Hello,

We make moulded and small electromechanical components for toy brands, and want a first flying product under our own control: a palm-sized camera quadcopter for beginners, flown from a 2.4 GHz handset or a phone. We plan 200,000 a year.

It will be flown in living rooms and on calm, dry days outdoors. It must hold its height by itself, do flips, and send a live 480p picture to the phone. Control must reach 25 m. It carries nothing but its own camera. We want 6 minutes of flight with the picture running.

It has to fit a carrying case of 200 x 200 mm and 45 mm high inside, ready to fly, and weigh no more than 65 g. Beginners will land it hard and drift into walls. When it meets a flat wall squarely, the wall must not reach the propellers. Lights must show the pilot where its corners are.

Our charger takes packs with one 3.7 V lithium polymer cell. A child must be able to swap the pack without tools. An on/off button belongs on the aircraft, where a thumb finds it, and a flat floor must not press it when the aircraft lands on its back.

Our service desk will change propellers, motors and whatever takes the bumps with a screwdriver and tweezers, and no soldering.

We have moulding halls, a toolroom, presses, machining, spraying, printing, welding and electronics assembly. Regular suppliers turn, head, sinter, cast, extrude and die cut, and sell us motors, cells, cable and connectors.

Please send us a design that we can tool.

Regards,
Product manager

---

**What has to be lifted, and what hits it**

1. **Mass.** The budget is 50 g. The volumes of the pieces come nearer 60 g, so I size the lift for that: 0.060 x 9.81 / 4 = 0.147 N a rotor in hover. For a bump or a hard landing I take ten times the weight, 5.9 N.

**Rotors in a 200 mm case**

2. **Large, slow propellers.** The rotor axes stand 84 x 83 mm apart, and the propellers are 69.5 mm across, with 13.5 mm between discs at the closest. Propellers of 46 mm would make a smaller aircraft, but ideal hover power goes with 1/diameter, so they would need 1.5 times as much. The case has room for the larger ones.

3. **One gear stage for each rotor.** I estimate that hover takes 1.18 mN m at 10,800 rpm, still to be tested. The motor is a 7 x 16 mm coreless type of 1 ohm and 50,000 rpm at 3.7 V, which gives 0.71 mN m per ampere. Driving directly, it would draw 1.18 / 0.71 = 1.66 A and turn 2.8 W into heat in its winding. Through 11 and 29 teeth (2.64 : 1, 92 %) it gives 0.49 mN m at 0.69 A before friction, and loses 0.5 W. The gears earn their place.

4. **Reserve.** Thrust goes with speed squared, so 12,800 rpm gives (12,800 / 10,800)² = 1.4 times the weight. A rotor then takes 1.7 mN m. The drive is rated at 1.2 mN m continuously and 5.5 at stall, so hover is continuous and full thrust is for short bursts. Hover's 1.18 mN m is nearly the whole rating, so the motors' heat in a long hover is to be tested. Full thrust needs 2.5 V of back voltage plus 1.1 A x 1 ohm = 3.6 V, so the reserve shrinks as the cell sags.

**Legs that are also gearboxes**

5. **The motor stands in the leg.** The aircraft needs legs anyway, and a 16 mm motor fits upright in one. Each leg has a thick lobe for the motor and, 6 mm further out, a thin one for the rotor's axle. Four crush ribs grip the can. It stands on three ledges 4.3 mm above the floor, so the leg takes the landing. Two pins of the upper shell keep it down.

6. **Axle in two bushes.** A 1.46 mm stainless axle runs in oiled bronze bushes of 1.5 mm, whose outer faces are 18.5 mm apart. The 0.04 mm of play moves a blade tip up or down by 0.04 / 18.5 x 35 = 0.08 mm. A slit clip under the lower bush takes the lift, 0.21 N at full thrust. The acetal spur wheel carries a stem with a flat for the propeller, so torque goes from teeth to hub without passing through the axle.

**A body of two shells**

7. **Arms moulded with the body.** Separate arms on a central pod would add four joints that the motor leads must cross. Instead, two ABS shells part at a height of 21 mm through body and arms. The walls are 1.0 mm below, up to 1.3 in the belly, and 1.1 above. Eight 1.4 x 4 screws enter from below, and spigots on their bosses locate the shells.

8. **A bumper and a hoop in each guard.** A short bumper on two rails keeps a flat wall off. Square on to the nose or tail, where the margin is least, it stands 6.9 mm beyond the blades. Bumpers alone would leave the blades' sides open to fingers and chair legs, and the blades can cut a child. Each guard therefore carries a full hoop, 1.5 mm thick and 2.6 mm high, which stands 1.5 mm outside the blades and passes just over the body. Two posts on the rails and two spokes under the blades hold it, since a bare one of 1.1 mm would bend into the blades at a touch. The spokes leave the rails close to the guard's ring, so a push on the hoop hardly spreads the prongs that hold the guard. At 0.8 g for a hoop and 0.2 g for its posts and spokes, the four take 4 g of the aircraft's 60 g. Each guard's ring slides over a lip of both shells and holds the seam shut at the arm's tip.

**Power that a child can change**

9. **A cased pack in the tail.** A bare pouch behind a flap would be pulled out by its leads. The 400 mAh cell, 7.5 x 20 x 37 mm, therefore lies in a welded ABS case that slides in and latches, with a keyed plug in its nose. The cell has 0.9 mm above it to swell. A bulkhead takes the push off the socket's solder joints.

10. **Current.** The controller holds each motor's mean current under 1.5 A. With 0.3 A for video that makes 6.3 A, under the cell's 20 x 0.4 = 8 A and the plug's 9 A.

**Picture, heat and radio**

11. **Two boards.** The flight board lies over the battery bay and carries controller, inertial sensor, barometer, radio, motor switches, the button's switch and a load switch for the video board's supply. The video board stands upright behind the camera, which keeps the ribbon short. It turns about 0.3 A x 3.7 V = 1.1 W into heat, so it has a 10 x 10 x 4 mm heat sink, eight inlets beneath and vents above. A thermistor lowers the frame rate when it is hot.

12. **Camera and aerials.** The camera looks 9 degrees down, behind a dark face in the nose ring. The two aerials are kept apart: the receiver's along the back, the video's in the front left arm.

13. **Leads.** Each motor pair climbs a groove in its leg and runs inside the arm with the lamp's pair. All nine plugs press into the flight board from above. No lead is fixed to the upper shell, so it lifts off free, and none crosses a moving joint.

**How the pieces are made**

At 200,000 a year each moulded shape earns its own tool.
- Shells, nose ring, button, battery tray and lid: moulded ABS, with their deeper faces drafted from the parting planes. The ring is lacquered red.
- Lens face and lamp lenses: moulded polycarbonate in polished tools.
- Propellers and guards: moulded polypropylene. One guard shape serves all four corners; propellers need two hands.
- Pinions and spur wheels: moulded acetal, with the wheel's gates sunk in its web.
- Axles: cold headed stainless steel, then grooved and knurled.
- Boards: 0.8 mm FR4, etched and populated. Foam pads: die cut.
- Bought: motors, bushes, clips, camera, cell, connectors, switch, sensors, LEDs, heat sink and 14 screws of one size. The motor's 1 ohm winding and the housings of the battery plug and socket have to be agreed with their suppliers.

**Order of assembly**

1. Press the bushes into the lower shell.
2. Lay in the lamps with their LEDs; push in the motors with their pinions.
3. Press each wheel on its axle, drop the pair into mesh, and fit the clip from below.
4. Lay in the nose with its camera, then the video board; connect the ribbon.
5. Screw down the flight board, press in the nine plugs, and test.
6. Press the button on its switch, lower the upper shell, and drive eight screws.
7. Push on the guards; screw on the propellers, each to its hand.
8. Slide in the pack; calibrate and test hover.

To change a motor, take off pack, propellers, guards and upper shell. Pick off the clip, lift out the rotor, unplug the motor and pull it up.

**Check against the brief**

- Case of 200 x 200 x 45 mm: met, about 175 x 166 x 37 mm over guards and hubs.
- 65 g: samples to be weighed. 50 g budgeted and about 60 g by volume.
- 6 minutes: to be tested. 80 % of 1.48 Wh at 11.5 W gives 6.2 minutes.
- Height hold and flips: to be tested. The lift reserve of 1.4 is an estimate, and falls with the cell's voltage.
- 25 m, by handset and by phone, and live 480p: to be tested, and so is whether the front hoops' spokes show in the picture's upper corners. The frame rate drops above 70 C, so the video board's temperature has to be measured in flight.
- Flat wall: met in geometry, 6.9 mm at the worst side. Rails 2.0 to 2.4 mm deep would bend under a few newtons, so they are 3.2 to 3.6 mm deep over most of their length, which makes them over three times as stiff up and down and 1.5 times sideways. They are no wider, because squeezing them frees the guard. A bump of 5.9 N, ten times the weight, is to be tested.
- Hard landings: to be tested. Ten times the weight holds only if the legs give by at least a ninth of the drop. They are stiff, so they have to be worked out for more, from a height agreed with the buyer.
- Lights at the corners: one in each arm tip. Whether their 5 mA LEDs are bright enough at 25 m in daylight is to be tested.
- One 3.7 V cell: met. Whether the buyer's charger takes the pack's special plug has still to be asked. Swapped by a child without tools: to be tested. No tool is needed, but the latch takes about 9 N, plus the plug's grip, on a rib about 2 mm high.
- Button: to be tested, also for whether a thumb finds it, 7.6 mm across and flush with the back. With the rotors' end play taken up the hubs stand 1.15 mm higher, which keeps a flat floor off it. Hubs 1 mm shorter would leave 0.15 mm, and moulding tolerances can use that up. Carpet or gravel may press it anyway, so the controller must be programmed to ignore it upside down. The button puts the controller to sleep and cuts no power itself. The load switch on the flight board then cuts the video supply, since the video board's 0.3 A would empty the pack in 0.4 / 0.3 = 1.3 hours.
- Service without soldering: met if spare motors come with pinion and plug fitted, and spare lower shells, whose legs take the landings, with their bushes, though one motor costs twelve screws and a small clip. That the rails, now deeper and tied to the spokes, can still be squeezed to free a guard is to be tested.
- Dry use: met; the vents are open and nothing is sealed.
- 200,000 a year: suited to the processes chosen; not costed.

The hoops keep fingers from the blades' sides; how hard a finger can push one before it meets the blades is to be tested. Above and below, the blades stay open and can still cut. That is unsolved: the hoops need grids, which the model lacks, unless the buyer's toy-safety rules and age group allow open blades. Both have to be asked.

design.py (build123d, millimetres) builds the pieces and their assembly, and ends with product, the parts list, where each made piece names the folder of its shop programs. Its other words: bodies: what moves as one, the first standing still; joins: how the copies of a body hold; joints: a tree, each at 0 in the pose drawn; flexible: thin and springy; stops: copies that meet at the end of a range; couples: gears, screws, belts and cables; cables: drawn only; order: each copy with the way it comes from, and how far; show: about six seconds of the product at work; yearly: how many are made in a year; spec: the ratings, loads, sizes and flows of such a product; drives: what moves each axis; balances: it walks, flies, swims or balances. Part 1 of 2:

FILE: design.py
"""Palm-sized Wi-Fi camera quadcopter with four geared rotors. The nose points to -y, the aircraft's left is +x."""

import math
from bisect import bisect
from functools import cache
from itertools import accumulate

from build123d import *


# ---------------------------------------------------------------- airframe
ROTOR_X, ROTOR_Y = 42, 41.5
ARM_ANGLE = 40  # from the cross axis
SEAM = 21  # where the shells part
WALL, UPPER_WALL, FRAME_T = 1, 1.1, 1.1  # of the lower shell, the upper one, and the frames inside them
DRAFT, BOSS_DRAFT = 0.6, 1.5  # of ribs and wells, and of bosses
PLAY = 0.1  # on each side of a moulded slip fit
NOSE_Y, NOSE_TILT, NOSE_R = -29.3, 9, 10.9  # seat of the nose ring; the camera looks down

# y, half width, back, belly, fullness above, fullness below, crown of the panel, forward lean
HULL = [
    (NOSE_Y, NOSE_R, 31.8, 10.2, 2, 2, 31.8, NOSE_TILT),
    (-26, 12.4, 33.7, 9.2, 2.05, 2.15, 33.9, 7),
    (-21, 13.8, 34.6, 8.8, 2.2, 2.35, 35.2, 4),
    (-13, 14.8, 34.6, 8.8, 2.45, 2.55, 35.6, 1),
    (0, 15.1, 33.8, 9.2, 2.65, 2.65, 35.2, 0),
    (12, 15, 32.6, 9.6, 2.7, 2.7, 34.2, 0),
    (22, 14.2, 31.2, 10.1, 2.8, 2.8, 32.5, 0),
    (29, 12.9, 30, 10.8, 2.9, 2.9, 31, 0),
    (32.8, 10.6, 29.3, 11.8, 3, 2.9, 30, 0),
    (35.2, 7.2, 28.7, 13.2, 3, 2.8, 29, 0),
    (36.3, 3.6, 27.4, 15, 2.7, 2.6, 28, 0),
]
# An arm is laid out about its rotor: u outward, v across. u, half width, top, bottom, fullness above, fullness below, sweep toward the waist
TIP_U = 7
ARM = [
    (-44, 7.4, 27.8, 16.4, 2, 2, 1.3),
    (-35, 5.3, 26, 17.7, 2, 2.1, 0.35),
    (-27, 4.3, 24.9, 18.3, 2, 2.2, 0.05),
    (-20, 4.1, 24.5, 18.5, 2.1, 2.3, 0),
    (-13, 4.8, 24.6, 18.2, 2.2, 2.3, 0),
    (-7, 6.1, 25.1, 17.6, 2.2, 2.4, 0),
    (-2, 7.1, 25.8, 17.2, 2.2, 2.4, 0),
    (2, 7, 25.8, 17.2, 2.2, 2.4, 0),
    (5, 6.2, 25.1, 17.3, 2.2, 2.4, 0),
    (TIP_U, 5.1, 24.3, 17.9, 2.2, 2.4, 0),
]
ROOT_BLEND, LEG_BLEND, WAIST_L = 3, 1.2, 16
DOME_U, DOME_RIM, DOME_RISE = (-5.3, 2), 1.5, 0.5  # the dome over the spur wheel, whose inner end is a rim across the head
# name: side, end, hand (1 turns clockwise from above)
CORNERS = {"front left": (1, -1, 1), "front right": (-1, -1, -1), "rear right": (-1, 1, 1), "rear left": (1, 1, -1)}

# ---------------------------------------------------------------- the back
BUTTON_Y, BUTTON_D, BUTTON_TOP = -14.8, 7.6, 35.7  # flush with the panel and lower than the hubs, which land first
BUTTON_SEAT, BUTTON_FLANGE_D, BUTTON_PLAY, BUTTON_FLOAT = 33.7, 9.4, 0.25, 0.4  # it is pressed on the switch, its flange clear of the seat
PANEL_END_Y, PANEL_W, PANEL_RISE = 10.7, 10.6, 0.25
SCOOP_X, SCOOP_W, SCOOP_DEPTH = 8.8, 7, 0.45  # the hollow along each shoulder
VENT_L, VENT_W, VENT_PITCH, VENT_X, VENT_Y = 3.4, 1.2, 4.7, 2.5, -6.7
BROW_DEPTH = 0.3  # of the sunk crescent ahead of the button, and of the recess round the tail vents
BROW_EDGE = [(8.5, -15.6), (8.4, -18), (8, -22), (6.8, -26.2), (4.2, -29.1), (0, -30.1)]
BROW_BACK = [(6.6, -14.8), (6.1, -17.5), (5.2, -19.7), (3.9, -21.4), (2.1, -22.6), (0, -23)]
PORE_D = 1
PORES = [(0, -24.9), (0, -26.8), (0, -28.7), (2, -25.9), (2, -24), (3.9, -22.7), (5.4, -21.3), (6.4, -19.6), (7.1, -17.8)]
GRILLE_W, GRILLE_BORDER = 3.1, 0.25
GRILLE = [(23.7, 25.1), (26.2, 29), (30.1, 31.2), (32.3, 33.5)]  # bars of 1.1 between the tail vents
HEAD_VENT_AT, HEAD_VENT_L, HEAD_VENT_ANGLE = (-7.1, 4.05), 3.8, 7
BLISTER_D, BLISTER_TOP, PIP_D, PIP_TOP = 5.2, 25.7, 2.8, 26.5  # over the pinion
INLET_L, INLET_W, INLET_PITCH, INLET_COUNT = 4.8, 1.3, 2.6, 4  # a row of slots in the belly on each side of the video board

# ---------------------------------------------------------------- rotor drives
MODULE, PINION_TEETH, WHEEL_TEETH, SHIFT, BACKLASH = 0.3, 11, 29, 0.35, 0.1
MOTOR_U = -MODULE * (PINION_TEETH + WHEEL_TEETH) / 2
MOTOR_D, MOTOR_L, MOTOR_SHAFT_D, MOTOR_SHAFT_L, MOTOR_Z = 7, 16, 1, 5, 20.3  # 7 x 16 coreless motor; z of its front face
PINION_Z, PINION_W, PINION_BORE = 21, 2.5, 0.97
WHEEL_Z, WHEEL_W = 21.4, 1.6
STEM_D, STEM_TOP, STEM_FLAT, FLAT_Z = 3.2, 30.5, 1.3, 26.8
DIMPLE_D, DIMPLE_DEPTH, DIMPLE_R, DIMPLES = 1.4, 0.3, 2.6, 3  # the gates of the wheel lie sunk in its web
BUSH_BORE, BUSH_D, BUSH_L, BUSH_Z = 1.5, 3, 2, (2, 18.5)
AXLE_D, AXLE_COLLAR_D, AXLE_TIP_D, AXLE_TIP_L, AXLE_END_L = 1.46, 2.5, 1.4, 4.6, 0.6
AXLE_GROOVE_D, AXLE_GROOVE_W = 1.18, 0.35
CLIP_BORE, CLIP_D, CLIP_T = 1.2, 2.6, 0.25  # slit retaining washer for a 1.5 shaft
END_PLAY = 0.15  # at each bush: under the axle's collar, and over the clip
PRESS = 0.06  # of the wheel on the axle's knurl, on the diameter, and of a lead plug in its socket
CRUSH = 0.1  # how far a bush flattens each rib of its seat
STOP_D, STOP_R, STOP_ANGLES = 1.5, 3.3, (135, -135)  # pins of the upper shell keep each motor down

# ---------------------------------------------------------------- legs
MOTOR_LOBE_D, MOTOR_LOBE_STRETCH, AXLE_LOBE_D, FOOT_R, LEG_DRAFT = 9, 0.6, 5, 0.8, 1
HEEL = 0.8  # the thin lobe stands this far off the floor
LEG_SLOT_W, LEG_SLOT_H, LEG_SLOT_ANGLES = 1.5, 10.3, (47, 133, -133, -47)
SOLE_T, LEDGE_ANGLES = 1.5, (0, 95, -95)
GROOVE_W, GROOVE_U = 1.4, -10.15  # for the motor leads

# ---------------------------------------------------------------- propellers
HUB_D, HUB_FOOT, HUB_WAIST, HUB_TOP, WELL_D = 4.8, 25.3, 32, 37, 2.9
CROWN_L, CROWN_W, CROWN_Z = 6, 4, 36.3  # the hub flares across the blades; over them it stays straight
HUB_FLOOR = 1.1
BLADE_ANGLES = {"front left": -94, "front right": 89, "rear right": -89, "rear left": 83}
# radius, leading edge and its height, trailing edge and its height, camber, thickness
BLADE = [
    (1.7, 1.5, 34.1, -1.4, 31.7, 0.1, 1.2),
    (4.5, 3.8, 34.1, -3.9, 30.3, 0.4, 1.05),
    (7.3, 5.2, 34, -6.2, 29, 0.6, 0.95),
    (9.3, 5.3, 33.9, -7.1, 28.6, 0.7, 0.9),
    (11, 5.2, 33.9, -6.9, 28.8, 0.7, 0.9),
    (20, 4.2, 33.8, -5.2, 30.2, 0.55, 0.85),
    (31, 3, 33.7, -3.1, 31.9, 0.35, 0.8),
    (33, 2.8, 33.7, -2.7, 32.2, 0.3, 0.8),
    (34.1, 2.5, 33.7, -2.4, 32.4, 0.25, 0.8),
    (34.7, 1.8, 33.6, -1.7, 32.6, 0.15, 0.75),
]

# ---------------------------------------------------------------- guards and lamps
RAIL_W, RAIL_EDGE = 1.1, 0.3
RAIL_PLAN = [(TIP_U, 4.4), (18, 3.8), (28, 2.95), (34, 2.45), (38, 2.3), (41, 2.7), (43, 3.6), (45, 5.2)]  # u, v of a rail's middle
RAIL_SIDE = [(TIP_U, 22.2, 19.7), (18, 23, 19.4), (28, 23.7, 20.4), (34, 25, 21.8), (38, 27.2, 24.1), (41, 30, 27.6), (43, 31.3, 29.7), (45, 31.8, 30.3)]  # u, top, bottom
BUMPER_R, BUMPER_W, BUMPER_HALF_ANGLE = 47.5, 1.9, 19
BRACE_U = (26.2, 30)
HOOP_R, HOOP_T, HOOP_Z = 36.3, 1.5, (32.4, 35)  # inner radius; it passes just over the body, and lies lower than the hubs
SPOKE_ROOT, SPOKE_ANGLE, SPOKE_W = (9, 4.3), 105, 1.2  # u, v on a rail, close to the guard's ring
ARCH_T, ARCH_TOP = 1.1, 25.7
ARCH_BOTTOM, LIP_D = 17.3, 6.3  # the arch closes to a ring, which holds a lip of each shell
PRONG_V, PRONG_END_U, CATCH_U, BARB = (3.8, 4.9), 3.1, 4.7, 0.35
FLANK_U = 5  # the guard's shoulders fill the head's flanks from here
LAMP_Z, LAMP_D, LAMP_L, COLLAR_D = 21.7, 6.2, 6.2, 7
LAMP_CUP_D, LAMP_CUP_DEPTH = 3.8, 3.4  # its rim is thick enough for polycarbonate
LAMP_NECK_D, LAMP_NECK_L, LAMP_FLANGE_D, LAMP_FLANGE_T = 4.5, 2, 5.2, 1.1
LED_L, LED_W, LED_H = 2, 1.25, 0.8  # 0805 chip LED

# ---------------------------------------------------------------- ways of the leads
ARM_WIRE_D, BATTERY_WIRE_D, THIN_WIRE_D = 0.6, 1.1, 0.5
FENCE_V, FENCE_L = 3.5, 3  # the lamp's pair is pressed in between this fence and the bush's boss, under the wheel
PEG_U, PEG_TOP = -24, 22  # all four are pressed in between two pegs; the screw cups rise as high, and keep them off the bosses

# ---------------------------------------------------------------- nose
RING_L, RING_RIM_R, RING_MOUTH_R, FACE_R, FACE_Z = 3.3, 9.7, 9.1, 8.1, 2
FACE_FLANGE_R, FACE_FLANGE_T = 8.9, 1
TAB_X, TAB_T, TAB_W, EAR_W, LUG_T, LUG_X, LUG_LEAN = 8.3, 1.2, 4, 7, 1.1, 6.6, 10  # the ring's tabs hook behind lugs of the shells
APERTURE_D = 5.2
CAMERA_W, CAMERA_BASE, CAMERA_BARREL, CAMERA_NOSE_D = 8, 2.4, 2.2, 4

# ---------------------------------------------------------------- screws
SCREW_D, SCREW_L, SCREW_HEAD_D, SCREW_HEAD_H = 1.4, 4, 2.7, 1.16
PILOT_D, PILOT_L, CLEAR_D, BOSS_D, CUP_D = 1.1, 2.8, 1.6, 3, 5.1
SHELL_SCREW_U, SHELL_SCREW_Z, SPIGOT_Z = (-15, -33), 19.5, 20.5

# ---------------------------------------------------------------- boards
FLIGHT_W, FLIGHT_Y, FLIGHT_Z, FLIGHT_T, FLIGHT_CORNER = 22, (-18, 19.8), 26.6, 0.8, 2
FLIGHT_HOLES = [(7, BUTTON_Y), (-7, BUTTON_Y)]
REST_X, REST_Y, REST_L = 8.6, (-5.35, 13), 3  # it lies on four rests, which reach over the battery pack and hold that down
FOAM_PADS, FOAM_SQUEEZE = [(7, REST_Y[1]), (-7, REST_Y[1])], 0.3  # the upper shell presses it on the rear pair
SWITCH_W, SWITCH_BODY_H, SWITCH_H, SWITCH_TRAVEL, PLUNGER_D, PLUNGER_FOOT_D, PLUNGER_FOOT_Z = 4.5, 3, 7, 0.25, 2.5, 3.4, (1.6, 2.6)
BAROMETER_AT, BAROMETER = (0, 7), (2.5, 2, 1)
FOAM_W, FOAM_T, FOAM_R = 4, 2, 0.5
VIDEO_Y, VIDEO_Z, VIDEO_W, VIDEO_H, VIDEO_T, VIDEO_CORNER, VIDEO_GRIP = -21, 21.5, 23, 18, 0.8, 5, 1.2
SINK_W, SINK_H, SINK_BASE, SINK_FIN, SINK_FINS, SINK_Y = 10, 4, 0.8, 0.6, 6, -3.8  # on the video board's back, behind its processor
# Plugs of 1.2 mm pitch that are pressed in from above: Molex Pico-EZmate for motors and video, JST ACH for lamps. Poles, length, height
MOTOR_PORT, LAMP_PORT, VIDEO_PORT, PORT_PITCH, PORT_WALL = (2, 4.5, 1.55), (2, 4.3, 1.4), (4, 4.5, 1.55), 1.2, 0.5
PORT_X, MOTOR_PORT_Y, LAMP_PORT_Y, VIDEO_PORT_Y = 7.8, 8, 2.7, -5.6

# ---------------------------------------------------------------- battery
CELL_T, CELL_W, CELL_L, CELL_EDGE_R, CELL_Y = 7.5, 20, 37, 1, -6.4  # 752035 pouch, 37 long with its protection board; y of its front
CELL_BOARD_L, CELL_BOARD_Z = 5, (0.7, 3.5)  # the board lies on the pouch's sealed end
PACK_W, PACK_Z, PACK_FRONT, PACK_R, PACK_WALL, PACK_PLAY = 22.9, (14.1, 25.1), -10, 2.8, 1.1, 0.15
PACK_LEAD, PACK_LEAD_L = 1, 2  # its nose tapers all round
TAIL_Y = 29  # behind this the pack's cap is the tail
BAY_END_Y, BAY_TOP, BAY_T, RUNNER_X = 20, 24.6, 1.2, 6  # the bay's side walls guide the pack and keep the leads from it
TONGUE_W, TONGUE_Y, TONGUE_SLOT, LATCH_Y, LATCH_H, LATCH_IN, LATCH_OUT = 8, (-7.8, 5.8), 1, -5.7, 0.8, 25, 60
CELL_RAIL_X, CELL_RAIL_H = 6.5, 0.4  # the cell lies clear of the tongue, and may swell by a tenth
PACK_PINS, PACK_PIN_D = [(7.2, -8.3), (-7.2, -8.3), (0, 33.9)], 1.2
BEAD_H, BEAD_ANGLE = 0.3, 60  # energy director on the lid's rim
PLUG_W, PLUG_H, PLUG_L, PLUG_PITCH, PLUG_PIN_D = 4.6, 3, 4, 2, 1  # two poles at 2.0 mm pitch, level with the seam
PLUG_COLLAR, PLUG_COLLAR_T = 0.7, 0.75
SOCKET_W, SOCKET_H, SOCKET_L, SOCKET_FLANGE, SOCKET_NECK = 7, 4.6, 5, 0.6, 5.8

UP = (Align.CENTER, Align.CENTER, Align.MIN)
DOWN = (Align.CENTER, Align.CENTER, Align.MAX)
SLOPE = math.tan(math.radians(DRAFT))
HEADINGS = {name: math.degrees(math.atan2(end * math.sin(math.radians(ARM_ANGLE)), side * math.cos(math.radians(ARM_ANGLE)))) for name, (side, end, _) in CORNERS.items()}
ARMS = {name: Location((side * ROTOR_X, end * ROTOR_Y, 0), (0, 0, HEADINGS[name])) for name, (side, end, _) in CORNERS.items()}
NOSE = Location((0, NOSE_Y, SEAM), (90 + NOSE_TILT, 0, 0))  # z looks ahead, y up
SHELL_SCREWS = [arm * Pos(u, 0) for arm in ARMS.values() for u in SHELL_SCREW_U]
FLIGHT_TOP = FLIGHT_Z + FLIGHT_T
BUTTON_Z = BUTTON_SEAT - BUTTON_FLOAT
CELL_Z = PACK_Z[0] + PACK_WALL + CELL_RAIL_H
FROM_BELOW = Rot(180, 0, 0)
SOCKET_GROOVE = FRAME_T + 3 * PLAY
SOCKET_Y = PACK_FRONT - PLUG_COLLAR_T - 1.5 * PLAY
BULKHEAD_Y = SOCKET_Y - SOCKET_FLANGE - SOCKET_GROOVE / 2
BAY_X = PACK_W / 2 + PACK_PLAY + SLOPE * (BAY_TOP - SEAM)
REST_EDGE = BAY_X + BAY_T - 3 * PLAY
KEEL = HULL[3][3] - 1
CLIP_Z = BUSH_Z[0] - END_PLAY - CLIP_T
LIP_L = ARCH_T + PLAY / 2


def level(z):
    return Plane.XY.offset(z)


def both_sides(points):
    """The points and their mirror images across x = 0."""
    return points + [(-x, y) for x, y in points[::-1] if x]


def in_order(edges):
    """Sorted by place, so that a blend along them always starts at the same one."""
    return sorted(edges, key=lambda edge: [round(v, 2) for v in edge.center()])


# ================================================================ sculpted bodies
def between(rows, t):
    """The row at t (0 to 1) on smooth curves through the given rows."""
    steps = [math.hypot(b[0] - a[0], b[1] - a[1]) for a, b in zip(rows, rows[1:])]
    rates = [[(v - u) / h for u, v in zip(a, b)] for a, b, h in zip(rows, rows[1:], steps)]
    slopes = [rates[0], *([(p * k + q * h) / (h + k) for p, q in zip(a, b)] for a, b, h, k in zip(rates, rates[1:], steps, steps[1:])), rates[-1]]
    run = [0, *accumulate(steps)]
    k = min(max(bisect(run, t * run[-1]) - 1, 0), len(steps) - 1)
    h, s = steps[k], (t * run[-1] - run[k]) / steps[k]
    return [(1 + 2 * s) * (1 - s) ** 2 * a + s * (1 - s) ** 2 * h * p + s * s * (3 - 2 * s) * b + s * s * (s - 1) * h * q for a, b, p, q in zip(rows[k], rows[k + 1], slopes[k], slopes[k + 1])]


def oval(row, turn):
    """A point of a row's section, which is widest at the seam: 2 is an ellipse, 3 is full."""
    half, top, bottom, above, below = row[1:6]
    across, up, mean = math.cos(turn), math.sin(turn), (top - bottom) / 2
    high, power = (top - SEAM, above) if up > 0 else (SEAM - bottom, below)
    reach = (abs(across) ** power + abs(up * mean / high) ** power) ** (-1 / power)
    return half * reach * across, SEAM + mean * reach * up


def hull_point(t, turn):
    row = between(HULL, t)
    x, z = oval(row, turn)
    y = row[0] - (z - SEAM) * math.tan(math.radians(row[7]))
    if z > SEAM:  # the back swells to a low plateau under the panel, with soft flanks 6 wide
        beside = math.hypot(x, y - min(max(y, BUTTON_Y), PANEL_END_Y)) - PANEL_W / 2
        flank, ahead = min(max(1 - beside / 6, 0), 1), min(max((y - NOSE_Y) / 10, 0), 1)
        z += flank * flank * (3 - 2 * flank) * ahead * (row[6] - x * x / 60 - z)
        across, along = min(abs(abs(x) - SCOOP_X) / SCOOP_W * 2, 1), min(abs(y / NOSE_Y), 1)
        z -= SCOOP_DEPTH * (1 - across**2) ** 2 * (1 - along**4) ** 2
    return Vector(x, y, z)


def ease(share):
    """From 0 to 1, level at both ends."""
    share = min(max(share, 0), 1)
    return share * share * (3 - 2 * share)


def arm_point(hand, dome):
    def point(t, turn):
        row = between(ARM, t)
        v, z = oval(row, turn)
        start, end = DOME_U
        z += dome * ease((row[0] - start) / DOME_RIM) * ease((end - row[0]) / (end - start - DOME_RIM)) * ease((z - SEAM) / 3)
        return Vector(row[0], hand * row[6] - v, z)

    return point


def lofted(point, rings, spokes, depth=0, span=(0, 1)):
    """The smooth solid through point(t, turn), or the one that lies depth under its surface."""

    def sunk(t, turn):
        normal = (point(t + 0.004, turn) - point(t - 0.004, turn)).cross(point(t, turn + 0.02) - point(t, turn - 0.02))
        return point(t, turn) - normal.normalized() * depth

    sections = []
    for i in range(rings):
        t = span[0] + (span[1] - span[0]) * i / (rings - 1)
        points = [sunk(t, math.tau * ((k + 1) / spokes - 0.25)) for k in range(spokes)]
        if i in (0, rings - 1):  # the ends are flat
            a, b, c = (point(t, turn) for turn in (0, 2, 4))
            normal, middle = (b - a).cross(c - a).normalized(), sum(points, Vector()) / spokes
            points = [p - normal * (p - middle).dot(normal) for p in points]
        sections.append(Wire([Edge.make_spline(points, periodic=True, parameters=list(range(spokes + 1)))]))
    return Solid.make_loft(sections)


@cache
def hull(depth=0):
    """The fuselage; below its surface it runs out through the open nose."""
    return lofted(hull_point, 30, 48, depth, (-0.02, 0.995) if depth > 0 else (0, 1))


@cache
def limb(hand, depth):
    """An arm with its head; outside, the leg grows from it."""
    with BuildPart() as body:
        add(lofted(arm_point(hand, 0), 20, 20, depth) if depth else lofted(arm_point(hand, DOME_RISE), 40, 20))
        if not depth:
            add(leg())
            fillet(in_order(body.edges(Select.NEW)), LEG_BLEND)
    return body.part


@cache
def skin(depth=0):
    """Fuselage and limbs, blended: the outside, or what lies depth under it."""
    with BuildPart() as body:
        add(hull(depth))
        add([ARMS[name] * limb(hand, depth) for name, (_, _, hand) in CORNERS.items()])
        fillet(in_order(e for e in body.edges(Select.NEW) if abs(e.center().X) > NOSE_R), ROOT_BLEND + depth)
    return body.part


@cache
def leg():
    """Two lobes: the motor stands in the thick one, the rotor's axle in the thin one."""
    grow = SEAM * math.tan(math.radians(LEG_DRAFT))
    with BuildPart() as part:
        with BuildSketch(level(SEAM)) as plan:
            with Locations((MOTOR_U - MOTOR_LOBE_STRETCH / 2, 0)):
                SlotCenterToCenter(MOTOR_LOBE_STRETCH, MOTOR_LOBE_D + 2 * grow)
            Circle(AXLE_LOBE_D / 2 + grow)
            fillet(plan.vertices().filter_by_position(Axis.X, MOTOR_U / 2, -1), 2)
        extrude(amount=-SEAM, taper=LEG_DRAFT)
        with BuildSketch(Plane.XZ):
            with BuildLine():
                sole = Spline((MOTOR_U + 2, 0), (-1, HEEL), tangents=[(1, 0), (1, 0)])
                Polyline(sole @ 1, (AXLE_LOBE_D, HEEL), (AXLE_LOBE_D, -1), (MOTOR_U + 2, -1), sole @ 0)
            make_face()
        extrude(amount=MOTOR_LOBE_D, both=True, mode=Mode.SUBTRACT)
        fillet(in_order(part.edges().filter_by_position(Axis.Z, -1, 2 * HEEL) - part.edges().filter_by(Axis.Y)), FOOT_R)
    return part.part


# ================================================================ features that the shells share
def rib(x, y, length, width, root, crest):
    """A drafted rib or block, length by width at its crest, that grows from the height root."""
    grow = 2 * SLOPE * abs(crest - root)
    with BuildPart() as part:
        with BuildSketch(level(root)), Locations((x, y)):
            Rectangle(length + grow, width + grow)
        extrude(amount=crest - root, taper=DRAFT)
    return part.part


def post(d, crest, root, draft=DRAFT):
    """A drafted boss or core pin on the z axis, d across at its crest."""
    radii = (d / 2, d / 2 + math.tan(math.radians(draft)) * abs(root - crest))
    return Solid.make_cone(*(radii if crest < root else radii[::-1]), abs(root - crest), level(min(crest, root)).rotated((0, 0, 30)))


@cache
def tip_blocks():
    """Fills an arm's tip round the lamp's neck and the guard's prongs."""
    neck = LAMP_FLANGE_D / 2 + PLAY + 0.05
    half = [(TIP_U - WALL, neck), (CATCH_U, neck), (CATCH_U, PRONG_V[0] + 0.2), (PRONG_END_U, PRONG_V[0] + 0.2), (PRONG_END_U, 9), (TIP_U + 1, 9)]
    with BuildPart() as part:
        with BuildSketch(level(SEAM)):
            Polygon(*half[::-1], *[(u, -v) for u, v in half], align=None)
        extrude(amount=8, both=True)
    return part.part


@cache
def tip_sockets():
    """The seats of the lamp's flange and neck, open toward the seam, and a socket for each prong."""
    _, top, bottom = RAIL_SIDE[0]
    inner, outer, seat = PRONG_V[0] - 0.05, PRONG_V[1] + BARB, LAMP_FLANGE_T - LAMP_NECK_L + PLAY / 2
    with BuildPart() as part:
        with BuildSketch(level(bottom)):
            Polygon((PRONG_END_U - 0.5, inner), (TIP_U + 1, inner), (TIP_U + 1, 8), (FLANK_U, 8), (FLANK_U, outer), (PRONG_END_U - 0.5, outer), align=None)
            mirror(about=Plane.XZ)
        extrude(amount=top - bottom)
        for d, square, start, end in ((LAMP_FLANGE_D + 2 * PLAY, LAMP_FLANGE_D / 2 + 1.5 * PLAY, -LAMP_NECK_L - PLAY, seat), (LAMP_NECK_D + PLAY, LAMP_Z - SEAM, seat, LIP_L + 0.5)):
            with BuildSketch(Plane.YZ.offset(TIP_U + start)), Locations((0, LAMP_Z)):
                Circle(d / 2)
                Rectangle(d, square, align=(Align.CENTER, Align.MAX))
            extrude(amount=end - start)
    return part.part


@cache
def tip_lip(keep):
    """One shell's half of the spigot round the lamp's neck; the guard's ring slides over both halves and keeps the seam shut."""
    with BuildPart() as part:
        with BuildSketch(Plane.YZ.offset(TIP_U - WALL / 2)), Locations((0, LAMP_Z)):
            Circle(LIP_D / 2)
        extrude(amount=LIP_L + WALL / 2)
        chamfer(part.faces().sort_by(Axis.X)[-1].edges(), 0.3)
        with Locations((TIP_U, 0, LAMP_Z)):  # no wider than at the seam
            Box(2 * LAMP_L, 2 * math.sqrt((LIP_D / 2) ** 2 - (LAMP_Z - SEAM) ** 2) - 0.05, 2 * LIP_D, mode=Mode.INTERSECT)
        add(tip_sockets(), mode=Mode.SUBTRACT)
        split(bisect_by=level(SEAM), keep=keep)
    return part.part


@cache
def tip_draft():
    """Takes a sliver off an arm's end face, more of it away from the seam."""
    with BuildPart() as part:
        with BuildSketch(Plane.XZ), Locations((TIP_U - 0.01, SEAM)):
            Polygon((0, 0), (-0.08, -6), (0.5, -6), (0.5, 6), (-0.08, 6), align=None)
        extrude(amount=7, both=True)
    return part.part


@cache
def nose_lugs():
    """Ribs at both sides of the open nose; they thicken away from the seam, for draft."""
    high = NOSE_R + 3
    thick = LUG_T + high * math.tan(math.radians(LUG_LEAN))
    with BuildPart() as part:
        with BuildSketch(Plane.YZ):
            Polygon((-high, 3), (-high, -thick), (0, -LUG_T), (high, -thick), (high, 3), align=None)
        extrude(amount=high)
        with BuildSketch():
            Polygon((0, -high), (LUG_X - 0.25, -high), (LUG_X, 0), (LUG_X - 0.25, high), (0, high), align=None)
        extrude(amount=high, both=True, mode=Mode.SUBTRACT)
        with Locations((LUG_X, 0, 0)):
            Box(2 * (TAB_X + TAB_T + PLAY - LUG_X), TAB_W + 2 * PLAY, 10, mode=Mode.SUBTRACT)
        mirror(about=Plane.YZ)
    return NOSE * part.part


def pack_section(grow):
    """Across the pack, in x and z: widest at the seam, and larger all round by grow."""
    half = [(PACK_W / 2 + grow - SLOPE * abs(z - SEAM), z) for z in (PACK_Z[0] - grow, SEAM, PACK_Z[1] + grow)]
    with BuildSketch() as section:
        Polygon(*both_sides(half), align=None)
        fillet([v for v in section.vertices() if abs(v.Y - SEAM) > 1], PACK_R + grow)
    return section.sketch


def pack_body(grow, end):
    """The straight part of the battery pack with its tapered nose, larger all round by grow, back to y = end."""
    front, high = PACK_FRONT - grow, PACK_Z[1] - PACK_Z[0]
    shoulder = PACK_FRONT + PACK_LEAD_L - grow * math.tan(math.atan2(PACK_LEAD, PACK_LEAD_L) / 2)
    with BuildPart() as part:
        for y, less in ((shoulder - 1.2 * PACK_LEAD_L, 1.2 * PACK_LEAD), (shoulder, 0), (end, 0)):
            with BuildSketch(Plane.XZ.offset(-y)):
                add(pack_section(grow - less))
        loft(ruled=True)
        with BuildSketch(Plane.YZ), Locations((front, SEAM)):  # draft of the front
            Polygon((0, 0), (SLOPE * high, high), (-3, high), (-3, -high), (SLOPE * high, -high), align=None)
        extrude(amount=PACK_W, both=True, mode=Mode.SUBTRACT)
    return part.part


def tail_room(y, top, lean):
    """All that lies behind y and under top; its front leans back above the seam, and by lean below it."""
    with BuildPart() as part:
        with BuildSketch(Plane.YZ):
            Polygon((y + lean * SLOPE * SEAM, 0), (y + 40, 0), (y + 40, top), (y + SLOPE * (top - SEAM), top), (y, SEAM), align=None)
        extrude(amount=PACK_W * 0.7, both=True)
    return part.part


def recesses():
    """Prisms on the crescent that lies ahead of the button, and on the field of the tail vents."""
    with BuildPart() as part:
        with BuildSketch(level(SEAM + 7)):
            with BuildLine():
                edge, back = Spline(*both_sides(BROW_EDGE)), Spline(*both_sides(BROW_BACK))
                for end in (0, 1):
                    Line(edge @ end, back @ end)
            make_face()
            with Locations((0, (GRILLE[0][0] + GRILLE[-1][1]) / 2)):
                RectangleRounded(GRILLE_W + 2 * GRILLE_BORDER, GRILLE[-1][1] - GRILLE[0][0] + 2 * GRILLE_BORDER, 0.3 + GRILLE_BORDER)
        extrude(amount=11)
    return part.part


# ================================================================ shells
def at_each(places, *shapes):
    return [place * shape for place in places for shape in shapes]


def head_swellings():
    """The blister over the pinion and the collar behind the lamp."""
    with BuildPart() as part:
        with Locations((MOTOR_U, 0, SEAM + 2)):
            Cylinder(BLISTER_D / 2, BLISTER_TOP - SEAM - 2, align=UP)
            fillet(part.edges().sort_by(Axis.Z)[-1], 0.7)
            Cylinder(PIP_D / 2, PIP_TOP - SEAM - 2, align=UP)
            fillet(part.edges().sort_by(Axis.Z)[-1], 0.5)
        with BuildSketch(Plane.YZ.offset(TIP_U)), Locations((0, LAMP_Z)):
            Circle(COLLAR_D / 2)
            Rectangle(COLLAR_D, 2 * COLLAR_D, align=(Align.CENTER, Align.MIN), mode=Mode.INTERSECT)
        extrude(amount=-4)
    return part.part


def pilot_hole(point):
    """For a tapping screw that enters along +z; the core pin ends in a point of this length."""
    with BuildPart() as part:
        Cylinder(PILOT_D / 2, PILOT_L, align=UP)
        with Locations((0, 0, PILOT_L)):
            Cone(PILOT_D / 2, 0.25, point, align=UP)
    return part.part


def shell_pins(root):
    """What reaches below the seam, up to the height root: the bosses, whose spigots locate the shells, and the motors' stops."""
    stops = [Pos(MOTOR_U, 0) * Rot(0, 0, angle) * Pos(STOP_R, 0) * post(STOP_D, MOTOR_Z + 2 * PLAY, root, BOSS_DRAFT) for angle in STOP_ANGLES]
    return at_each(SHELL_SCREWS, post(BOSS_D, SPIGOT_Z, root, BOSS_DRAFT)) + at_each(ARMS.values(), *stops)


def upper_ribs():
    """All that stands inside the upper shell."""
    foam = FLIGHT_TOP + FOAM_T * (1 - FOAM_SQUEEZE)
    with BuildPart() as lining:  # keeps the wall's thickness under the recesses
        with Locations((0, (NOSE_Y + BUTTON_Y) / 2, SEAM + 9)):
            Box(2 * BROW_EDGE[0][0] + 1, BUTTON_Y - NOSE_Y + 4, 8, align=UP)
        with Locations((0, GRILLE[0][0] - 1, SEAM + 7)):
            Box(GRILLE_W + 2, GRILLE[-1][1] - GRILLE[0][0] + 2, 8, align=(Align.CENTER, Align.MIN, Align.MIN))
        add(hull(UPPER_WALL + BROW_DEPTH), mode=Mode.SUBTRACT)
        with Locations((0, BUTTON_Y, BUTTON_SEAT)):  # seat of the button's flange
            Cylinder(BUTTON_FLANGE_D / 2 + 0.3, 3, align=UP)
        add(Pos(0, VIDEO_Y) * post(2, VIDEO_Z + VIDEO_H / 2 + 2 * PLAY, BUTTON_TOP, BOSS_DRAFT))  # holds the video board down
        add(nose_lugs())
    return [
        lining.part,
        *at_each(ARMS.values(), tip_blocks()),
        *shell_pins(FLIGHT_TOP),
        *at_each([Pos(x, y) for x, y in FOAM_PADS], post(FOAM_W, foam, BUTTON_TOP, BOSS_DRAFT) - post(FOAM_W - 2.6, BUTTON_TOP, foam, BOSS_DRAFT)),
        *[rib(x, TAIL_Y, FRAME_T, 2 * (TAIL_Y - FLIGHT_Y[1] - 1), BUTTON_TOP, PACK_Z[1] + PACK_PLAY) for x in (RUNNER_X, -RUNNER_X)],  # top rails of the battery bay
    ]


@cache
def make_upper_shell():
    with BuildPart() as room:
        add(skin(UPPER_WALL))
        split(bisect_by=level(SEAM - 0.3), keep=Keep.TOP)
        add(upper_ribs(), mode=Mode.SUBTRACT)
    with BuildPart() as panel:
        with BuildSketch(level(SEAM + 10)), Locations((0, (BUTTON_Y + PANEL_END_Y) / 2)):
            SlotCenterToCenter(PANEL_END_Y - BUTTON_Y, PANEL_W, rotation=90)
        extrude(amount=8)
        add(hull(-PANEL_RISE), mode=Mode.INTERSECT)
    with BuildPart() as sunk:
        add(recesses())
        add(hull(BROW_DEPTH), mode=Mode.SUBTRACT)

    with BuildPart() as shell:
        add(skin())
        split(bisect_by=level(SEAM), keep=Keep.TOP)
        add([panel.part, *at_each(ARMS.values(), head_swellings()), *shell_pins(SEAM)])
        add([sunk.part, tail_room(TAIL_Y, PACK_Z[1] + PACK_PLAY, 1), *at_each(ARMS.values(), tip_sockets() + tip_draft())], mode=Mode.SUBTRACT)
        add(room.part, mode=Mode.SUBTRACT)
        add(at_each(ARMS.values(), tip_lip(Keep.TOP)))
        with BuildSketch(level(SEAM + 1)):  # vents and openings
            with Locations((0, BUTTON_Y)):
                Circle(BUTTON_D / 2 + BUTTON_PLAY)
            with Locations(*[(x, VENT_Y + VENT_PITCH * (k + 0.5 * (x == 0))) for x in (-VENT_X, 0, VENT_X) for k in range(4)]):
                SlotOverall(VENT_L, VENT_W, rotation=90)
            with Locations(*both_sides(PORES)):
                Circle(PORE_D / 2)
            for front, back in GRILLE:
                with Locations((0, (front + back) / 2)):
                    RectangleRounded(GRILLE_W, back - front, 0.3)
            with Locations(*ARMS.values()):
                Circle(HUB_D / 2 + 0.4)
                with Locations((MOTOR_U, 0)):
                    Circle(MOTOR_SHAFT_D / 2)
                for side in (1, -1):
                    with Locations((HEAD_VENT_AT[0], side * HEAD_VENT_AT[1])):
                        RectangleRounded(HEAD_VENT_L, VENT_W, 0.35, rotation=side * HEAD_VENT_ANGLE)
        extrude(amount=HUB_TOP - SEAM, mode=Mode.SUBTRACT)
        shaft_room = Solid.make_cylinder(MOTOR_SHAFT_D / 2 + 0.4, 2, Plane((MOTOR_U, 0, MOTOR_Z + MOTOR_SHAFT_L + 0.3), z_dir=(0, 0, -1)))
        add([*at_each(ARMS.values(), shaft_room), *at_each(SHELL_SCREWS, Pos(0, 0, SPIGOT_Z) * pilot_hole(0.6))], mode=Mode.SUBTRACT)
    return shell.part


@cache
def motor_well():
    """The motor's room in a leg: a crush rib above each slot grips the can, three ledges bear its rim, and a groove takes its leads."""
    with BuildPart() as crush_rib:
        add(rib(MOTOR_D / 2 + 0.48, 0, 1, 0.5, 0, MOTOR_Z - 1.5))
        chamfer(crush_rib.edges().group_by(Axis.Z)[-1].sort_by(Axis.X)[0], 0.4)  # lead-in
    with BuildPart() as part:
        add(post(MOTOR_D, SOLE_T, SEAM))
        add(rib((GROOVE_U - MOTOR_U) / 2, 0, MOTOR_U - GROOVE_U, GROOVE_W, SEAM, SOLE_T))
        add([Rot(0, 0, angle) * crush_rib.part for angle in LEG_SLOT_ANGLES], mode=Mode.SUBTRACT)
        add([Rot(0, 0, angle) * rib(MOTOR_D / 2, 0, 1.8, 1.2, 0, MOTOR_Z - MOTOR_L) for angle in LEDGE_ANGLES], mode=Mode.SUBTRACT)
    return Pos(MOTOR_U, 0) * part.part


@cache
def axle_bore():
    """Two bush seats, each with a lead-in and four V-shaped crush ribs, and the drafted bore between their shoulders."""
    seat, bore, lead = BUSH_D / 2, 1.2, 0.15
    low, high, top = BUSH_Z[0] + BUSH_L, BUSH_Z[1], BUSH_Z[1] + BUSH_L - 0.3
    flare = math.tan(math.radians(LEG_DRAFT))
    with BuildPart() as part:
        with BuildSketch(Plane.XZ):
            Polygon((0, 0), (seat + 2 * lead, 0), (seat + flare * (low - HEEL - 2 * lead), HEEL + 2 * lead), (seat, low), (bore, low), (bore - flare * (high - low) / 2, (low + high) / 2),
                    (bore, high), (seat, high), (seat + flare * (top - lead - high), top - lead), (seat + lead, top), (0, top), align=None)
        revolve(axis=Axis.Z)
        for shoulder, mouth in ((low, BUSH_Z[0]), (high, top - 2 * lead)):
            with BuildSketch(level(shoulder)), PolarLocations(seat - CRUSH + 0.3, 4, 45):
                RegularPolygon(0.3, 4)
            extrude(amount=mouth - shoulder, mode=Mode.SUBTRACT)
    return part.part


@cache
def leg_slots():
    with BuildPart() as part:
        with BuildSketch(Plane.YZ.offset(MOTOR_D / 2 - 0.3)) as slot:
            Trapezoid(LEG_SLOT_W + 2 * SLOPE * LEG_SLOT_H, LEG_SLOT_H, 90 - DRAFT, align=(Align.CENTER, Align.MIN))
            fillet(slot.vertices().group_by(Axis.Y)[-1], 0.6)
        extrude(amount=2.4)
    return [Pos(MOTOR_U, 0) * Rot(0, 0, angle) * part.part for angle in LEG_SLOT_ANGLES]


def video_outline(grow):
    w, h, c = VIDEO_W / 2 + grow, VIDEO_H / 2 + grow, VIDEO_CORNER
    return [(w - c, -h), (w, c - h), (w, h - c), (w - c, h), (c - w, h), (-w, h - c), (-w, c - h), (c - w, -h)]


def stands(root):
    """What rises above the seam, from the height root: the flight board's posts, the bay's walls, the screw cups and the pegs for the leads."""
    posts = at_each([Pos(x, y) for x, y in FLIGHT_HOLES], post(BOSS_D, FLIGHT_Z, root, LEG_DRAFT))
    walls = [rib(side * (BAY_X + BAY_T / 2), (BULKHEAD_Y + BAY_END_Y) / 2, BAY_T, BAY_END_Y - BULKHEAD_Y, root, BAY_TOP) for side in (1, -1)]
    pegs = [rib(PEG_U, side * (ARM_WIRE_D + WALL / 2 + 0.02), 2 * WALL, WALL, root, PEG_TOP) for side in (1, -1)]
    return posts + walls + at_each(ARMS.values(), *pegs) + at_each(SHELL_SCREWS, post(CUP_D, PEG_TOP, max(root, SEAM - 6)))


def rest_blocks(outline):
    """A drafted block with this outline in x and z at each of the four rests."""
    with BuildPart() as part:
        with BuildSketch(Plane.XZ):
            Polygon(*outline, align=None)
        extrude(amount=REST_L, both=True)
        add(rib(REST_X + 3, 0, 6, REST_L, 0, FLIGHT_Z), mode=Mode.INTERSECT)
    return at_each([Location((0, y, 0), (0, 0, turn)) for y in REST_Y for turn in (0, 180)], part.part)


def rest_underside():
    """x and z, from the wall inward: a slope past the pack's shoulder, then flat over its back."""
    roof, slope = PACK_Z[1] + PACK_PLAY, 1.75
    return [(BAY_X + 0.05, roof - slope), (BAY_X + 0.05 - slope, roof), (0, roof)]


def rests():
    """They grow from the bay's walls, and stand out beside the board for the gates."""
    return rest_blocks([(0, FLIGHT_Z), *rest_underside()[:0:-1], (REST_EDGE, sum(rest_underside()[0]) - REST_EDGE), (REST_EDGE, FLIGHT_Z)])


def rest_windows():
    """The tool reaches up through the belly to form the rests' undersides; the windows let air into the bay"""
    return rest_blocks([(0, 1), (BAY_X + 0.25, 1), *rest_underside()])


def inlets():
    """Air enters under the video board, rises past it and its heat sink, and leaves by the vents in the back."""
    with BuildPart() as part:
        with BuildSketch(level(KEEL)), Locations((0, VIDEO_Y + 1)), GridLocations(INLET_PITCH, INLET_L + INLET_PITCH - INLET_W, INLET_COUNT, 2):
            SlotOverall(INLET_L, INLET_W, rotation=90)
        extrude(amount=VIDEO_Z - VIDEO_H / 2 - KEEL)
    return part.part


def bay_mouth():
    """The pack's way through the tail's wall, with a notch that lets the latch in."""
    with BuildPart() as part:
        with BuildSketch(Plane.XZ.offset(-TAIL_Y)):
            add(pack_section(PACK_PLAY + 0.02))
        extrude(amount=0.7 * FRAME_T, both=True)
        with Locations((0, TAIL_Y, PACK_Z[0] - PACK_PLAY)):
            Box(TONGUE_W + 1, 4 * FRAME_T, 2 * LATCH_H)
    return part.part


def lower_ribs():
    """All that stands inside the lower shell."""
    deck, span, boss_top = PACK_Z[0] - PACK_PLAY, 2 * HULL[4][1], BUSH_Z[1] + BUSH_L - 0.3
    catch = LATCH_Y + (LATCH_H - PACK_PLAY) / math.tan(math.radians(LATCH_OUT)) + 0.05 + FRAME_T / 2
    with BuildPart() as video_slot:  # the board stands on its cut corners
        with BuildSketch(Plane.XZ.offset(-VIDEO_Y)), Locations((0, VIDEO_Z + 0.55)):
            Polygon(*video_outline(0.3), align=None)
        extrude(amount=VIDEO_T, both=True)
        add(rib(0, VIDEO_Y, VIDEO_W + 3 * PLAY, VIDEO_T + 2 * PLAY, SEAM + 1, VIDEO_Z - VIDEO_H / 2 + VIDEO_CORNER - 2), mode=Mode.INTERSECT)
        with BuildSketch(level(SEAM - 0.6)), Locations((0, VIDEO_Y)):  # lead-in
            Rectangle(VIDEO_W + 3 * PLAY, VIDEO_T + 2 * PLAY)
        extrude(amount=1, taper=-30)
    with BuildPart() as lining:  # the belly is thicker between the runners, and leads the melt
        with Locations((0, VIDEO_Y - 3, KEEL)):
            Box(2 * RUNNER_X, TAIL_Y - VIDEO_Y + 3 - FRAME_T / 2, deck - KEEL - 1, align=(Align.CENTER, Align.MIN, Align.MIN))
        add(hull(WALL + 0.3), mode=Mode.SUBTRACT)
    with BuildPart() as flanks:  # and so is the waist, which no rib feeds
        with Locations((0, 0, KEEL)):
            Box(span + 1, WAIST_L, SEAM + 1 - KEEL, align=UP)
        add(hull(WALL + 0.15), mode=Mode.SUBTRACT)
    with BuildPart() as frames:
        add(rib(0, TAIL_Y - FRAME_T / 2, span, FRAME_T, KEEL, SEAM))  # the bay's mouth, and the walls' low ends that lead from it
        add([rib(side * (BAY_X + BAY_T / 2), (BAY_END_Y + TAIL_Y - 1) / 2, BAY_T + 2 * SLOPE * (BAY_TOP - SEAM), TAIL_Y - BAY_END_Y + 1, KEEL, SEAM) for side in (1, -1)])
        add([rib(side * (BAY_X + WALL + 0.5), TAIL_Y - 2, 2 * WALL, 3, KEEL, SEAM) for side in (1, -1)])
        add(pack_body(PACK_PLAY + 0.02, TAIL_Y + 1), mode=Mode.SUBTRACT)
        add([rib(x, (catch + TAIL_Y - 1) / 2, FRAME_T, TAIL_Y - 1 - catch, KEEL, deck) for x in (RUNNER_X, -RUNNER_X)])
        add(rib(0, catch, 2 * RUNNER_X + FRAME_T, FRAME_T, KEEL, deck))  # the latch catches on it
        add(rib(0, BULKHEAD_Y, 2 * BAY_X + WALL, FRAME_T, KEEL, SEAM))  # takes the battery's push off the socket
        add([rib(x, (y + BULKHEAD_Y) / 2, FRAME_T + 0.3, BULKHEAD_Y - y, KEEL, SEAM - 0.5) for x, y in FLIGHT_HOLES])  # tie the board's posts to it
        add(rib(0, BULKHEAD_Y, SOCKET_NECK + 2 * PLAY, 3, SEAM + 1, SEAM - SOCKET_H / 2 - 2 * PLAY), mode=Mode.SUBTRACT)
        add([rib(side * (VIDEO_W / 2 - VIDEO_GRIP + 3), VIDEO_Y, 6, VIDEO_T + 2 * FRAME_T + 0.4, KEEL, SEAM) for side in (1, -1)])
        add(video_slot.part, mode=Mode.SUBTRACT)
        add(stands(KEEL))
    fence = rib(0, FENCE_V + WALL / 2, FENCE_L, WALL, SEAM - 6, boss_top)
    return [lining.part, flanks.part, frames.part, nose_lugs(), *at_each(ARMS.values(), tip_blocks(), fence, post(AXLE_LOBE_D - 0.2, boss_top, SEAM - 6, BOSS_DRAFT))]


def screw_way():
    """Well for a shell screw's head, its clearance hole, and the cup, with a lead-in, that takes the upper shell's spigot."""
    seat = BOSS_D + 2 * PLAY
    with BuildPart() as part:
        add([post(SCREW_HEAD_D + 0.2, SHELL_SCREW_Z, SEAM - 6, BOSS_DRAFT), post(seat, SPIGOT_Z, PEG_TOP, BOSS_DRAFT)])
        with Locations((0, 0, SHELL_SCREW_Z)):
            Cylinder(CLEAR_D / 2, SPIGOT_Z - SHELL_SCREW_Z, align=UP)
        with Locations((0, 0, PEG_TOP)):
            Cone(seat / 2 - 0.1, seat / 2 + 0.8, 0.9)
    return part.part


@cache
def make_lower_shell():
    with BuildPart() as room:
        add(skin(WALL))
        split(bisect_by=level(SEAM + 0.5), keep=Keep.BOTTOM)
        add(lower_ribs(), mode=Mode.SUBTRACT)

    with BuildPart() as shell:
        add(skin())
        split(bisect_by=level(SEAM), keep=Keep.BOTTOM)
        add([tail_room(TAIL_Y, PACK_Z[1], -1), *at_each(ARMS.values(), axle_bore(), *leg_slots(), tip_sockets() + tip_draft())], mode=Mode.SUBTRACT)
        add(room.part, mode=Mode.SUBTRACT)
        add([*stands(SEAM), *rests(), *at_each(ARMS.values(), tip_lip(Keep.BOTTOM))])
        pilots = [Pos(x, y, FLIGHT_Z) * FROM_BELOW * pilot_hole(1.2) for x, y in FLIGHT_HOLES]
        add([*at_each(ARMS.values(), motor_well()), *at_each(SHELL_SCREWS, screw_way()), *pilots, *rest_windows(), inlets(), bay_mouth()], mode=Mode.SUBTRACT)
    return shell.part


# ================================================================ nose: z looks ahead from the ring's seat
@cache
def make_nose_ring():
    lean = math.tan(math.radians(LUG_LEAN))
    neck, ear, behind = TAB_W / 2, EAR_W / 2, -LUG_T - 1.5 * PLAY
    hook = [(neck, 0.5), (neck, behind - neck * lean), (ear, behind - ear * lean), (ear, behind - ear * lean - TAB_T)]
    with BuildPart() as ring:
        with BuildSketch(Plane.XZ) as section:
            Polygon((FACE_R + PLAY, 0), (NOSE_R, 0), (NOSE_R, 0.3), (RING_RIM_R, RING_L), (RING_MOUTH_R, RING_L), (FACE_R + PLAY, FACE_Z - 0.1), align=None)
            fillet(section.vertices().group_by(Axis.Y)[-1], 0.3)
        revolve(axis=Axis.Z)
        with BuildSketch():  # seat of the lens face, with room for its gate's scar; two flats clock it
            Circle(FACE_FLANGE_R + 0.2)
            Rectangle(2 * TAB_X, 2 * NOSE_R, mode=Mode.INTERSECT)
        extrude(amount=FACE_FLANGE_T, mode=Mode.SUBTRACT)
        with BuildSketch(Plane.YZ.offset(TAB_X), Plane.YZ.offset(-TAB_X - TAB_T)):
            Polygon(*hook[::-1], *[(-y, z) for y, z in hook], align=None)
        extrude(amount=TAB_T)
    return ring.part


@cache
def make_lens_face():
    with BuildPart() as face:
        with BuildSketch():
            Circle(FACE_FLANGE_R)
            Rectangle(2 * (TAB_X - PLAY), 2 * NOSE_R, mode=Mode.INTERSECT)
        extrude(amount=FACE_FLANGE_T)
        with BuildSketch(Plane.XZ):  # gently domed
            with BuildLine():
                Polyline((FACE_R, FACE_Z - 0.2), (FACE_R, 0), (0, 0), (0, FACE_Z + 0.2))
                TangentArc((0, FACE_Z + 0.2), (FACE_R, FACE_Z - 0.2), tangent=(1, 0))
            make_face()
        revolve(axis=Axis.Z)
        with BuildSketch():  # the camera's pocket
            RectangleRounded(CAMERA_W + 2.5, CAMERA_W + 2.5, 1.3)
        extrude(amount=-CAMERA_BARREL - CAMERA_BASE + 0.8, taper=DRAFT)
        with BuildSketch():
            Rectangle(CAMERA_W + 2 * PLAY, CAMERA_W + 2 * PLAY)
        extrude(amount=-CAMERA_BARREL - CAMERA_BASE, mode=Mode.SUBTRACT)
        chamfer(face.faces().sort_by(Axis.Z)[0].inner_wires()[0].edges(), 0.3)
        with Locations((0, 0, FACE_Z + 0.2)):
            CounterSinkHole(CAMERA_NOSE_D / 2 + PLAY, APERTURE_D / 2 + 0.05, counter_sink_angle=90)
    return face.part


@cache
def make_camera():
    with BuildPart() as camera:
        with Locations((0, 0, -CAMERA_BARREL)):
            Box(CAMERA_W, CAMERA_W, CAMERA_BASE, align=DOWN)
        Cylinder(CAMERA_W / 2 - 0.5, CAMERA_BARREL, align=DOWN)
        Cylinder(CAMERA_NOSE_D / 2, FACE_Z - 0.4, align=UP)
        with Locations((0, 0, FACE_Z - 0.4)):
            Cone(0.9, 1.5, 0.5, align=DOWN, mode=Mode.SUBTRACT)
            with Locations((0, 0, -1.4)):
                Sphere(1.25)  # the front glass
    return camera.part


# ================================================================ rotors: built about their axis, at their height in the aircraft
def gear_outline(teeth, shift, backlash):
    """Involute teeth of 20 degrees, the first on +x."""
    pressure, pitch = math.radians(20), MODULE * teeth / 2
    base, root, tip = pitch * math.cos(pressure), pitch - MODULE * (1.25 - shift), pitch + MODULE * (1 + shift)
    involute = lambda angle: math.tan(angle) - angle
    thick = MODULE * (math.pi / 2 + 2 * shift * math.tan(pressure)) - backlash
    half = lambda r: thick / (2 * pitch) + involute(pressure) - involute(math.acos(min(base / r, 1)))
    radii = [root + (tip - root) * k / 4 for k in range(5)]
    polar = lambda r, angle: (r * math.cos(angle), r * math.sin(angle))
    with BuildSketch() as outline:
        with BuildLine():
            for k in range(teeth):
                middle, step = math.tau * k / teeth, math.tau / teeth
                rise, fall = ([polar(r, middle + way * half(r)) for r in radii] for way in (-1, 1))
                Spline(*rise)
                ThreePointArc(rise[-1], polar(tip, middle), fall[-1])
                Spline(*fall[::-1])
                ThreePointArc(fall[0], polar(root, middle + step / 2), polar(root, middle + step - half(root)))
        make_face()
    return outline.sketch

def stem(play):
    """The wheel's stem with its flat, or with play the propeller's bore."""
    with BuildPart() as part:
        add(post(STEM_D - 0.1 + 2 * play, STEM_TOP, WHEEL_Z + WHEEL_W))
        with Locations((0, STEM_FLAT + play, FLAT_Z + 4 * play)):
            Box(STEM_D + 1, 1, STEM_TOP, align=(Align.CENTER, Align.MIN, Align.MIN), mode=Mode.SUBTRACT)
    return part.part


@cache
def make_spur_wheel():
    with BuildPart() as wheel:
        with BuildSketch(level(WHEEL_Z)):
            add(gear_outline(WHEEL_TEETH, -SHIFT, BACKLASH))
        extrude(amount=WHEEL_W)
        add(stem(0))
        with Locations((0, 0, STEM_TOP)):
            CounterSinkHole(PILOT_D / 2, PILOT_D / 2 + 0.15, counter_sink_angle=90)
        with Locations(Location((0, 0, WHEEL_Z), (180, 0, 0))):
            CounterSinkHole((AXLE_TIP_D - PRESS) / 2, AXLE_TIP_D / 2 + 0.15, AXLE_TIP_L + 0.5, 90)
            with PolarLocations(DIMPLE_R, DIMPLES):
                Cone(DIMPLE_D / 2 - 0.1, DIMPLE_D / 2, DIMPLE_DEPTH, align=DOWN, mode=Mode.SUBTRACT)
    return wheel.part


@cache
def make_pinion():
    with BuildPart() as pinion:
        with BuildSketch(level(PINION_Z)):
            add(gear_outline(PINION_TEETH, SHIFT, 0))
        extrude(amount=PINION_W)
        with Locations(Location((0, 0, PINION_Z), (180, 0, 0))):
            CounterSinkHole(PINION_BORE / 2, MOTOR_SHAFT_D / 2 + 0.1, counter_sink_angle=90)
    return pinion.part


def axle_profile():
    """r and z without the groove: the wheel is pressed on the knurled tip down to the collar, which lies on the upper bush at rest."""
    foot, under, top = CLIP_Z - AXLE_END_L, BUSH_Z[1] + BUSH_L + END_PLAY, WHEEL_Z + AXLE_TIP_L
    shank, collar, tip = AXLE_D / 2, AXLE_COLLAR_D / 2, AXLE_TIP_D / 2
    return [(0, foot), (CLIP_BORE / 2 - 0.1, foot), (shank, foot + 0.4), (shank, under), (collar - 0.15, under), (collar, under + 0.15), (collar, WHEEL_Z),
            (tip, WHEEL_Z), (tip, top - 0.3), (tip - 0.15, top), (0, top)]


@cache
def make_axle():
    with BuildPart() as axle:
        with BuildSketch(Plane.XZ):
            Polygon(*axle_profile(), align=None)
            with Locations((AXLE_GROOVE_D / 2, CLIP_Z)):
                Rectangle(AXLE_D, AXLE_GROOVE_W, align=Align.MIN, mode=Mode.SUBTRACT)
        revolve(axis=Axis.Z)
    return axle.part


@cache
def make_axle_clip():
    """It bears the lift against the lower bush. With it off, the rotor lifts out and frees the motor."""
    with BuildPart() as clip:
        with BuildSketch():
            Circle(CLIP_D / 2)
            Circle(CLIP_BORE / 2, mode=Mode.SUBTRACT)
            Rectangle(CLIP_D, 0.1, align=(Align.MIN, Align.CENTER), mode=Mode.SUBTRACT)
        extrude(amount=CLIP_T)
    return clip.part


def camber_point(row, across, hand):
    """The blade's mean surface, from the trailing edge (across = -1) to the leading edge (1)."""
    radius, lead, lead_z, trail, trail_z, camber, _ = row
    share = (across + 1) / 2
    return Vector(radius, -hand * (trail + (lead - trail) * share), trail_z + (lead_z - trail_z) * share + camber * (1 - across * across))


def propeller(hand):
    def point(t, turn):
        row, rise = between(BLADE, t), math.sin(turn)
        return camber_point(row, math.cos(turn), hand) + Vector(0, 0, row[6] / 2 * rise * (1.4 - 0.4 * rise * rise))

    with BuildPart() as prop:
        add([post(HUB_D - 2 * SLOPE * abs(z - HUB_WAIST), z, HUB_WAIST) for z in (HUB_FOOT, HUB_TOP)])
        fillet(prop.edges().sort_by(Axis.Z)[-1], 0.6)
        with BuildPart(mode=Mode.ADD):  # the crown
            for z, share in ((HUB_WAIST, 0.75), (CROWN_Z, 1), (CROWN_Z + 0.35, 0.93), (HUB_TOP - 0.05, 0.65)):
                with BuildSketch(level(z)):
                    Ellipse(share * CROWN_L / 2, share * CROWN_W / 2, rotation=90)
            loft(ruled=True)
        with PolarLocations(0, 2):
            add(lofted(point, 40, 16))
        add(stem(0.04), mode=Mode.SUBTRACT)
        add(post(WELL_D, STEM_TOP + HUB_FLOOR, HUB_TOP), mode=Mode.SUBTRACT)
        with Locations((0, 0, HUB_TOP)):
            Hole(CLEAR_D / 2)
    return prop.part


@cache
def make_clockwise_propeller():
    return propeller(1)


@cache
def make_anticlockwise_propeller():
    return propeller(-1)


@cache
def make_motor_can():
    with BuildPart() as can:
        Cylinder(MOTOR_D / 2, MOTOR_L, align=DOWN)
        fillet(can.edges().sort_by(Axis.Z)[-1], 0.4)
        Cylinder(1.25, 0.5, align=UP)  # nose of the front bearing
        with Locations((0, 0, -MOTOR_L)):
            Cylinder(MOTOR_D / 2 - 0.5, 0.8, mode=Mode.SUBTRACT)  # the brush cap lies inside the rim
        with PolarLocations(MOTOR_D * 0.3, 3, 90):
            Hole(0.35, 0.6)
        with Locations((0, 0, 0.5)):
            Hole(MOTOR_SHAFT_D / 2 + 0.03, MOTOR_L - 1.5)
    return can.part


@cache
def make_motor_shaft():
    # Its end is knurled under the pinion, and drawn smooth
    with BuildPart() as shaft:
        with Locations((0, 0, MOTOR_SHAFT_L)):
            Cylinder(MOTOR_SHAFT_D / 2, MOTOR_SHAFT_L + MOTOR_L - 3, align=DOWN)
        chamfer(shaft.edges().sort_by(Axis.Z)[-1], 0.1)
    return shaft.part


@cache
def make_bush():
    with BuildPart() as bush:
        Cylinder(BUSH_D / 2, BUSH_L, align=UP)
        Hole(BUSH_BORE / 2)
        chamfer(bush.edges().filter_by(GeomType.CIRCLE), 0.1)
    return bush.part


# ================================================================ guards and lamps: u is x, from the rotor's axis
def rail_line(share):
    """u and z along the guard, from the rails' underside (share = 0) to their top (1)."""
    return [(u, bottom + (top - bottom) * share) for u, top, bottom in RAIL_SIDE]
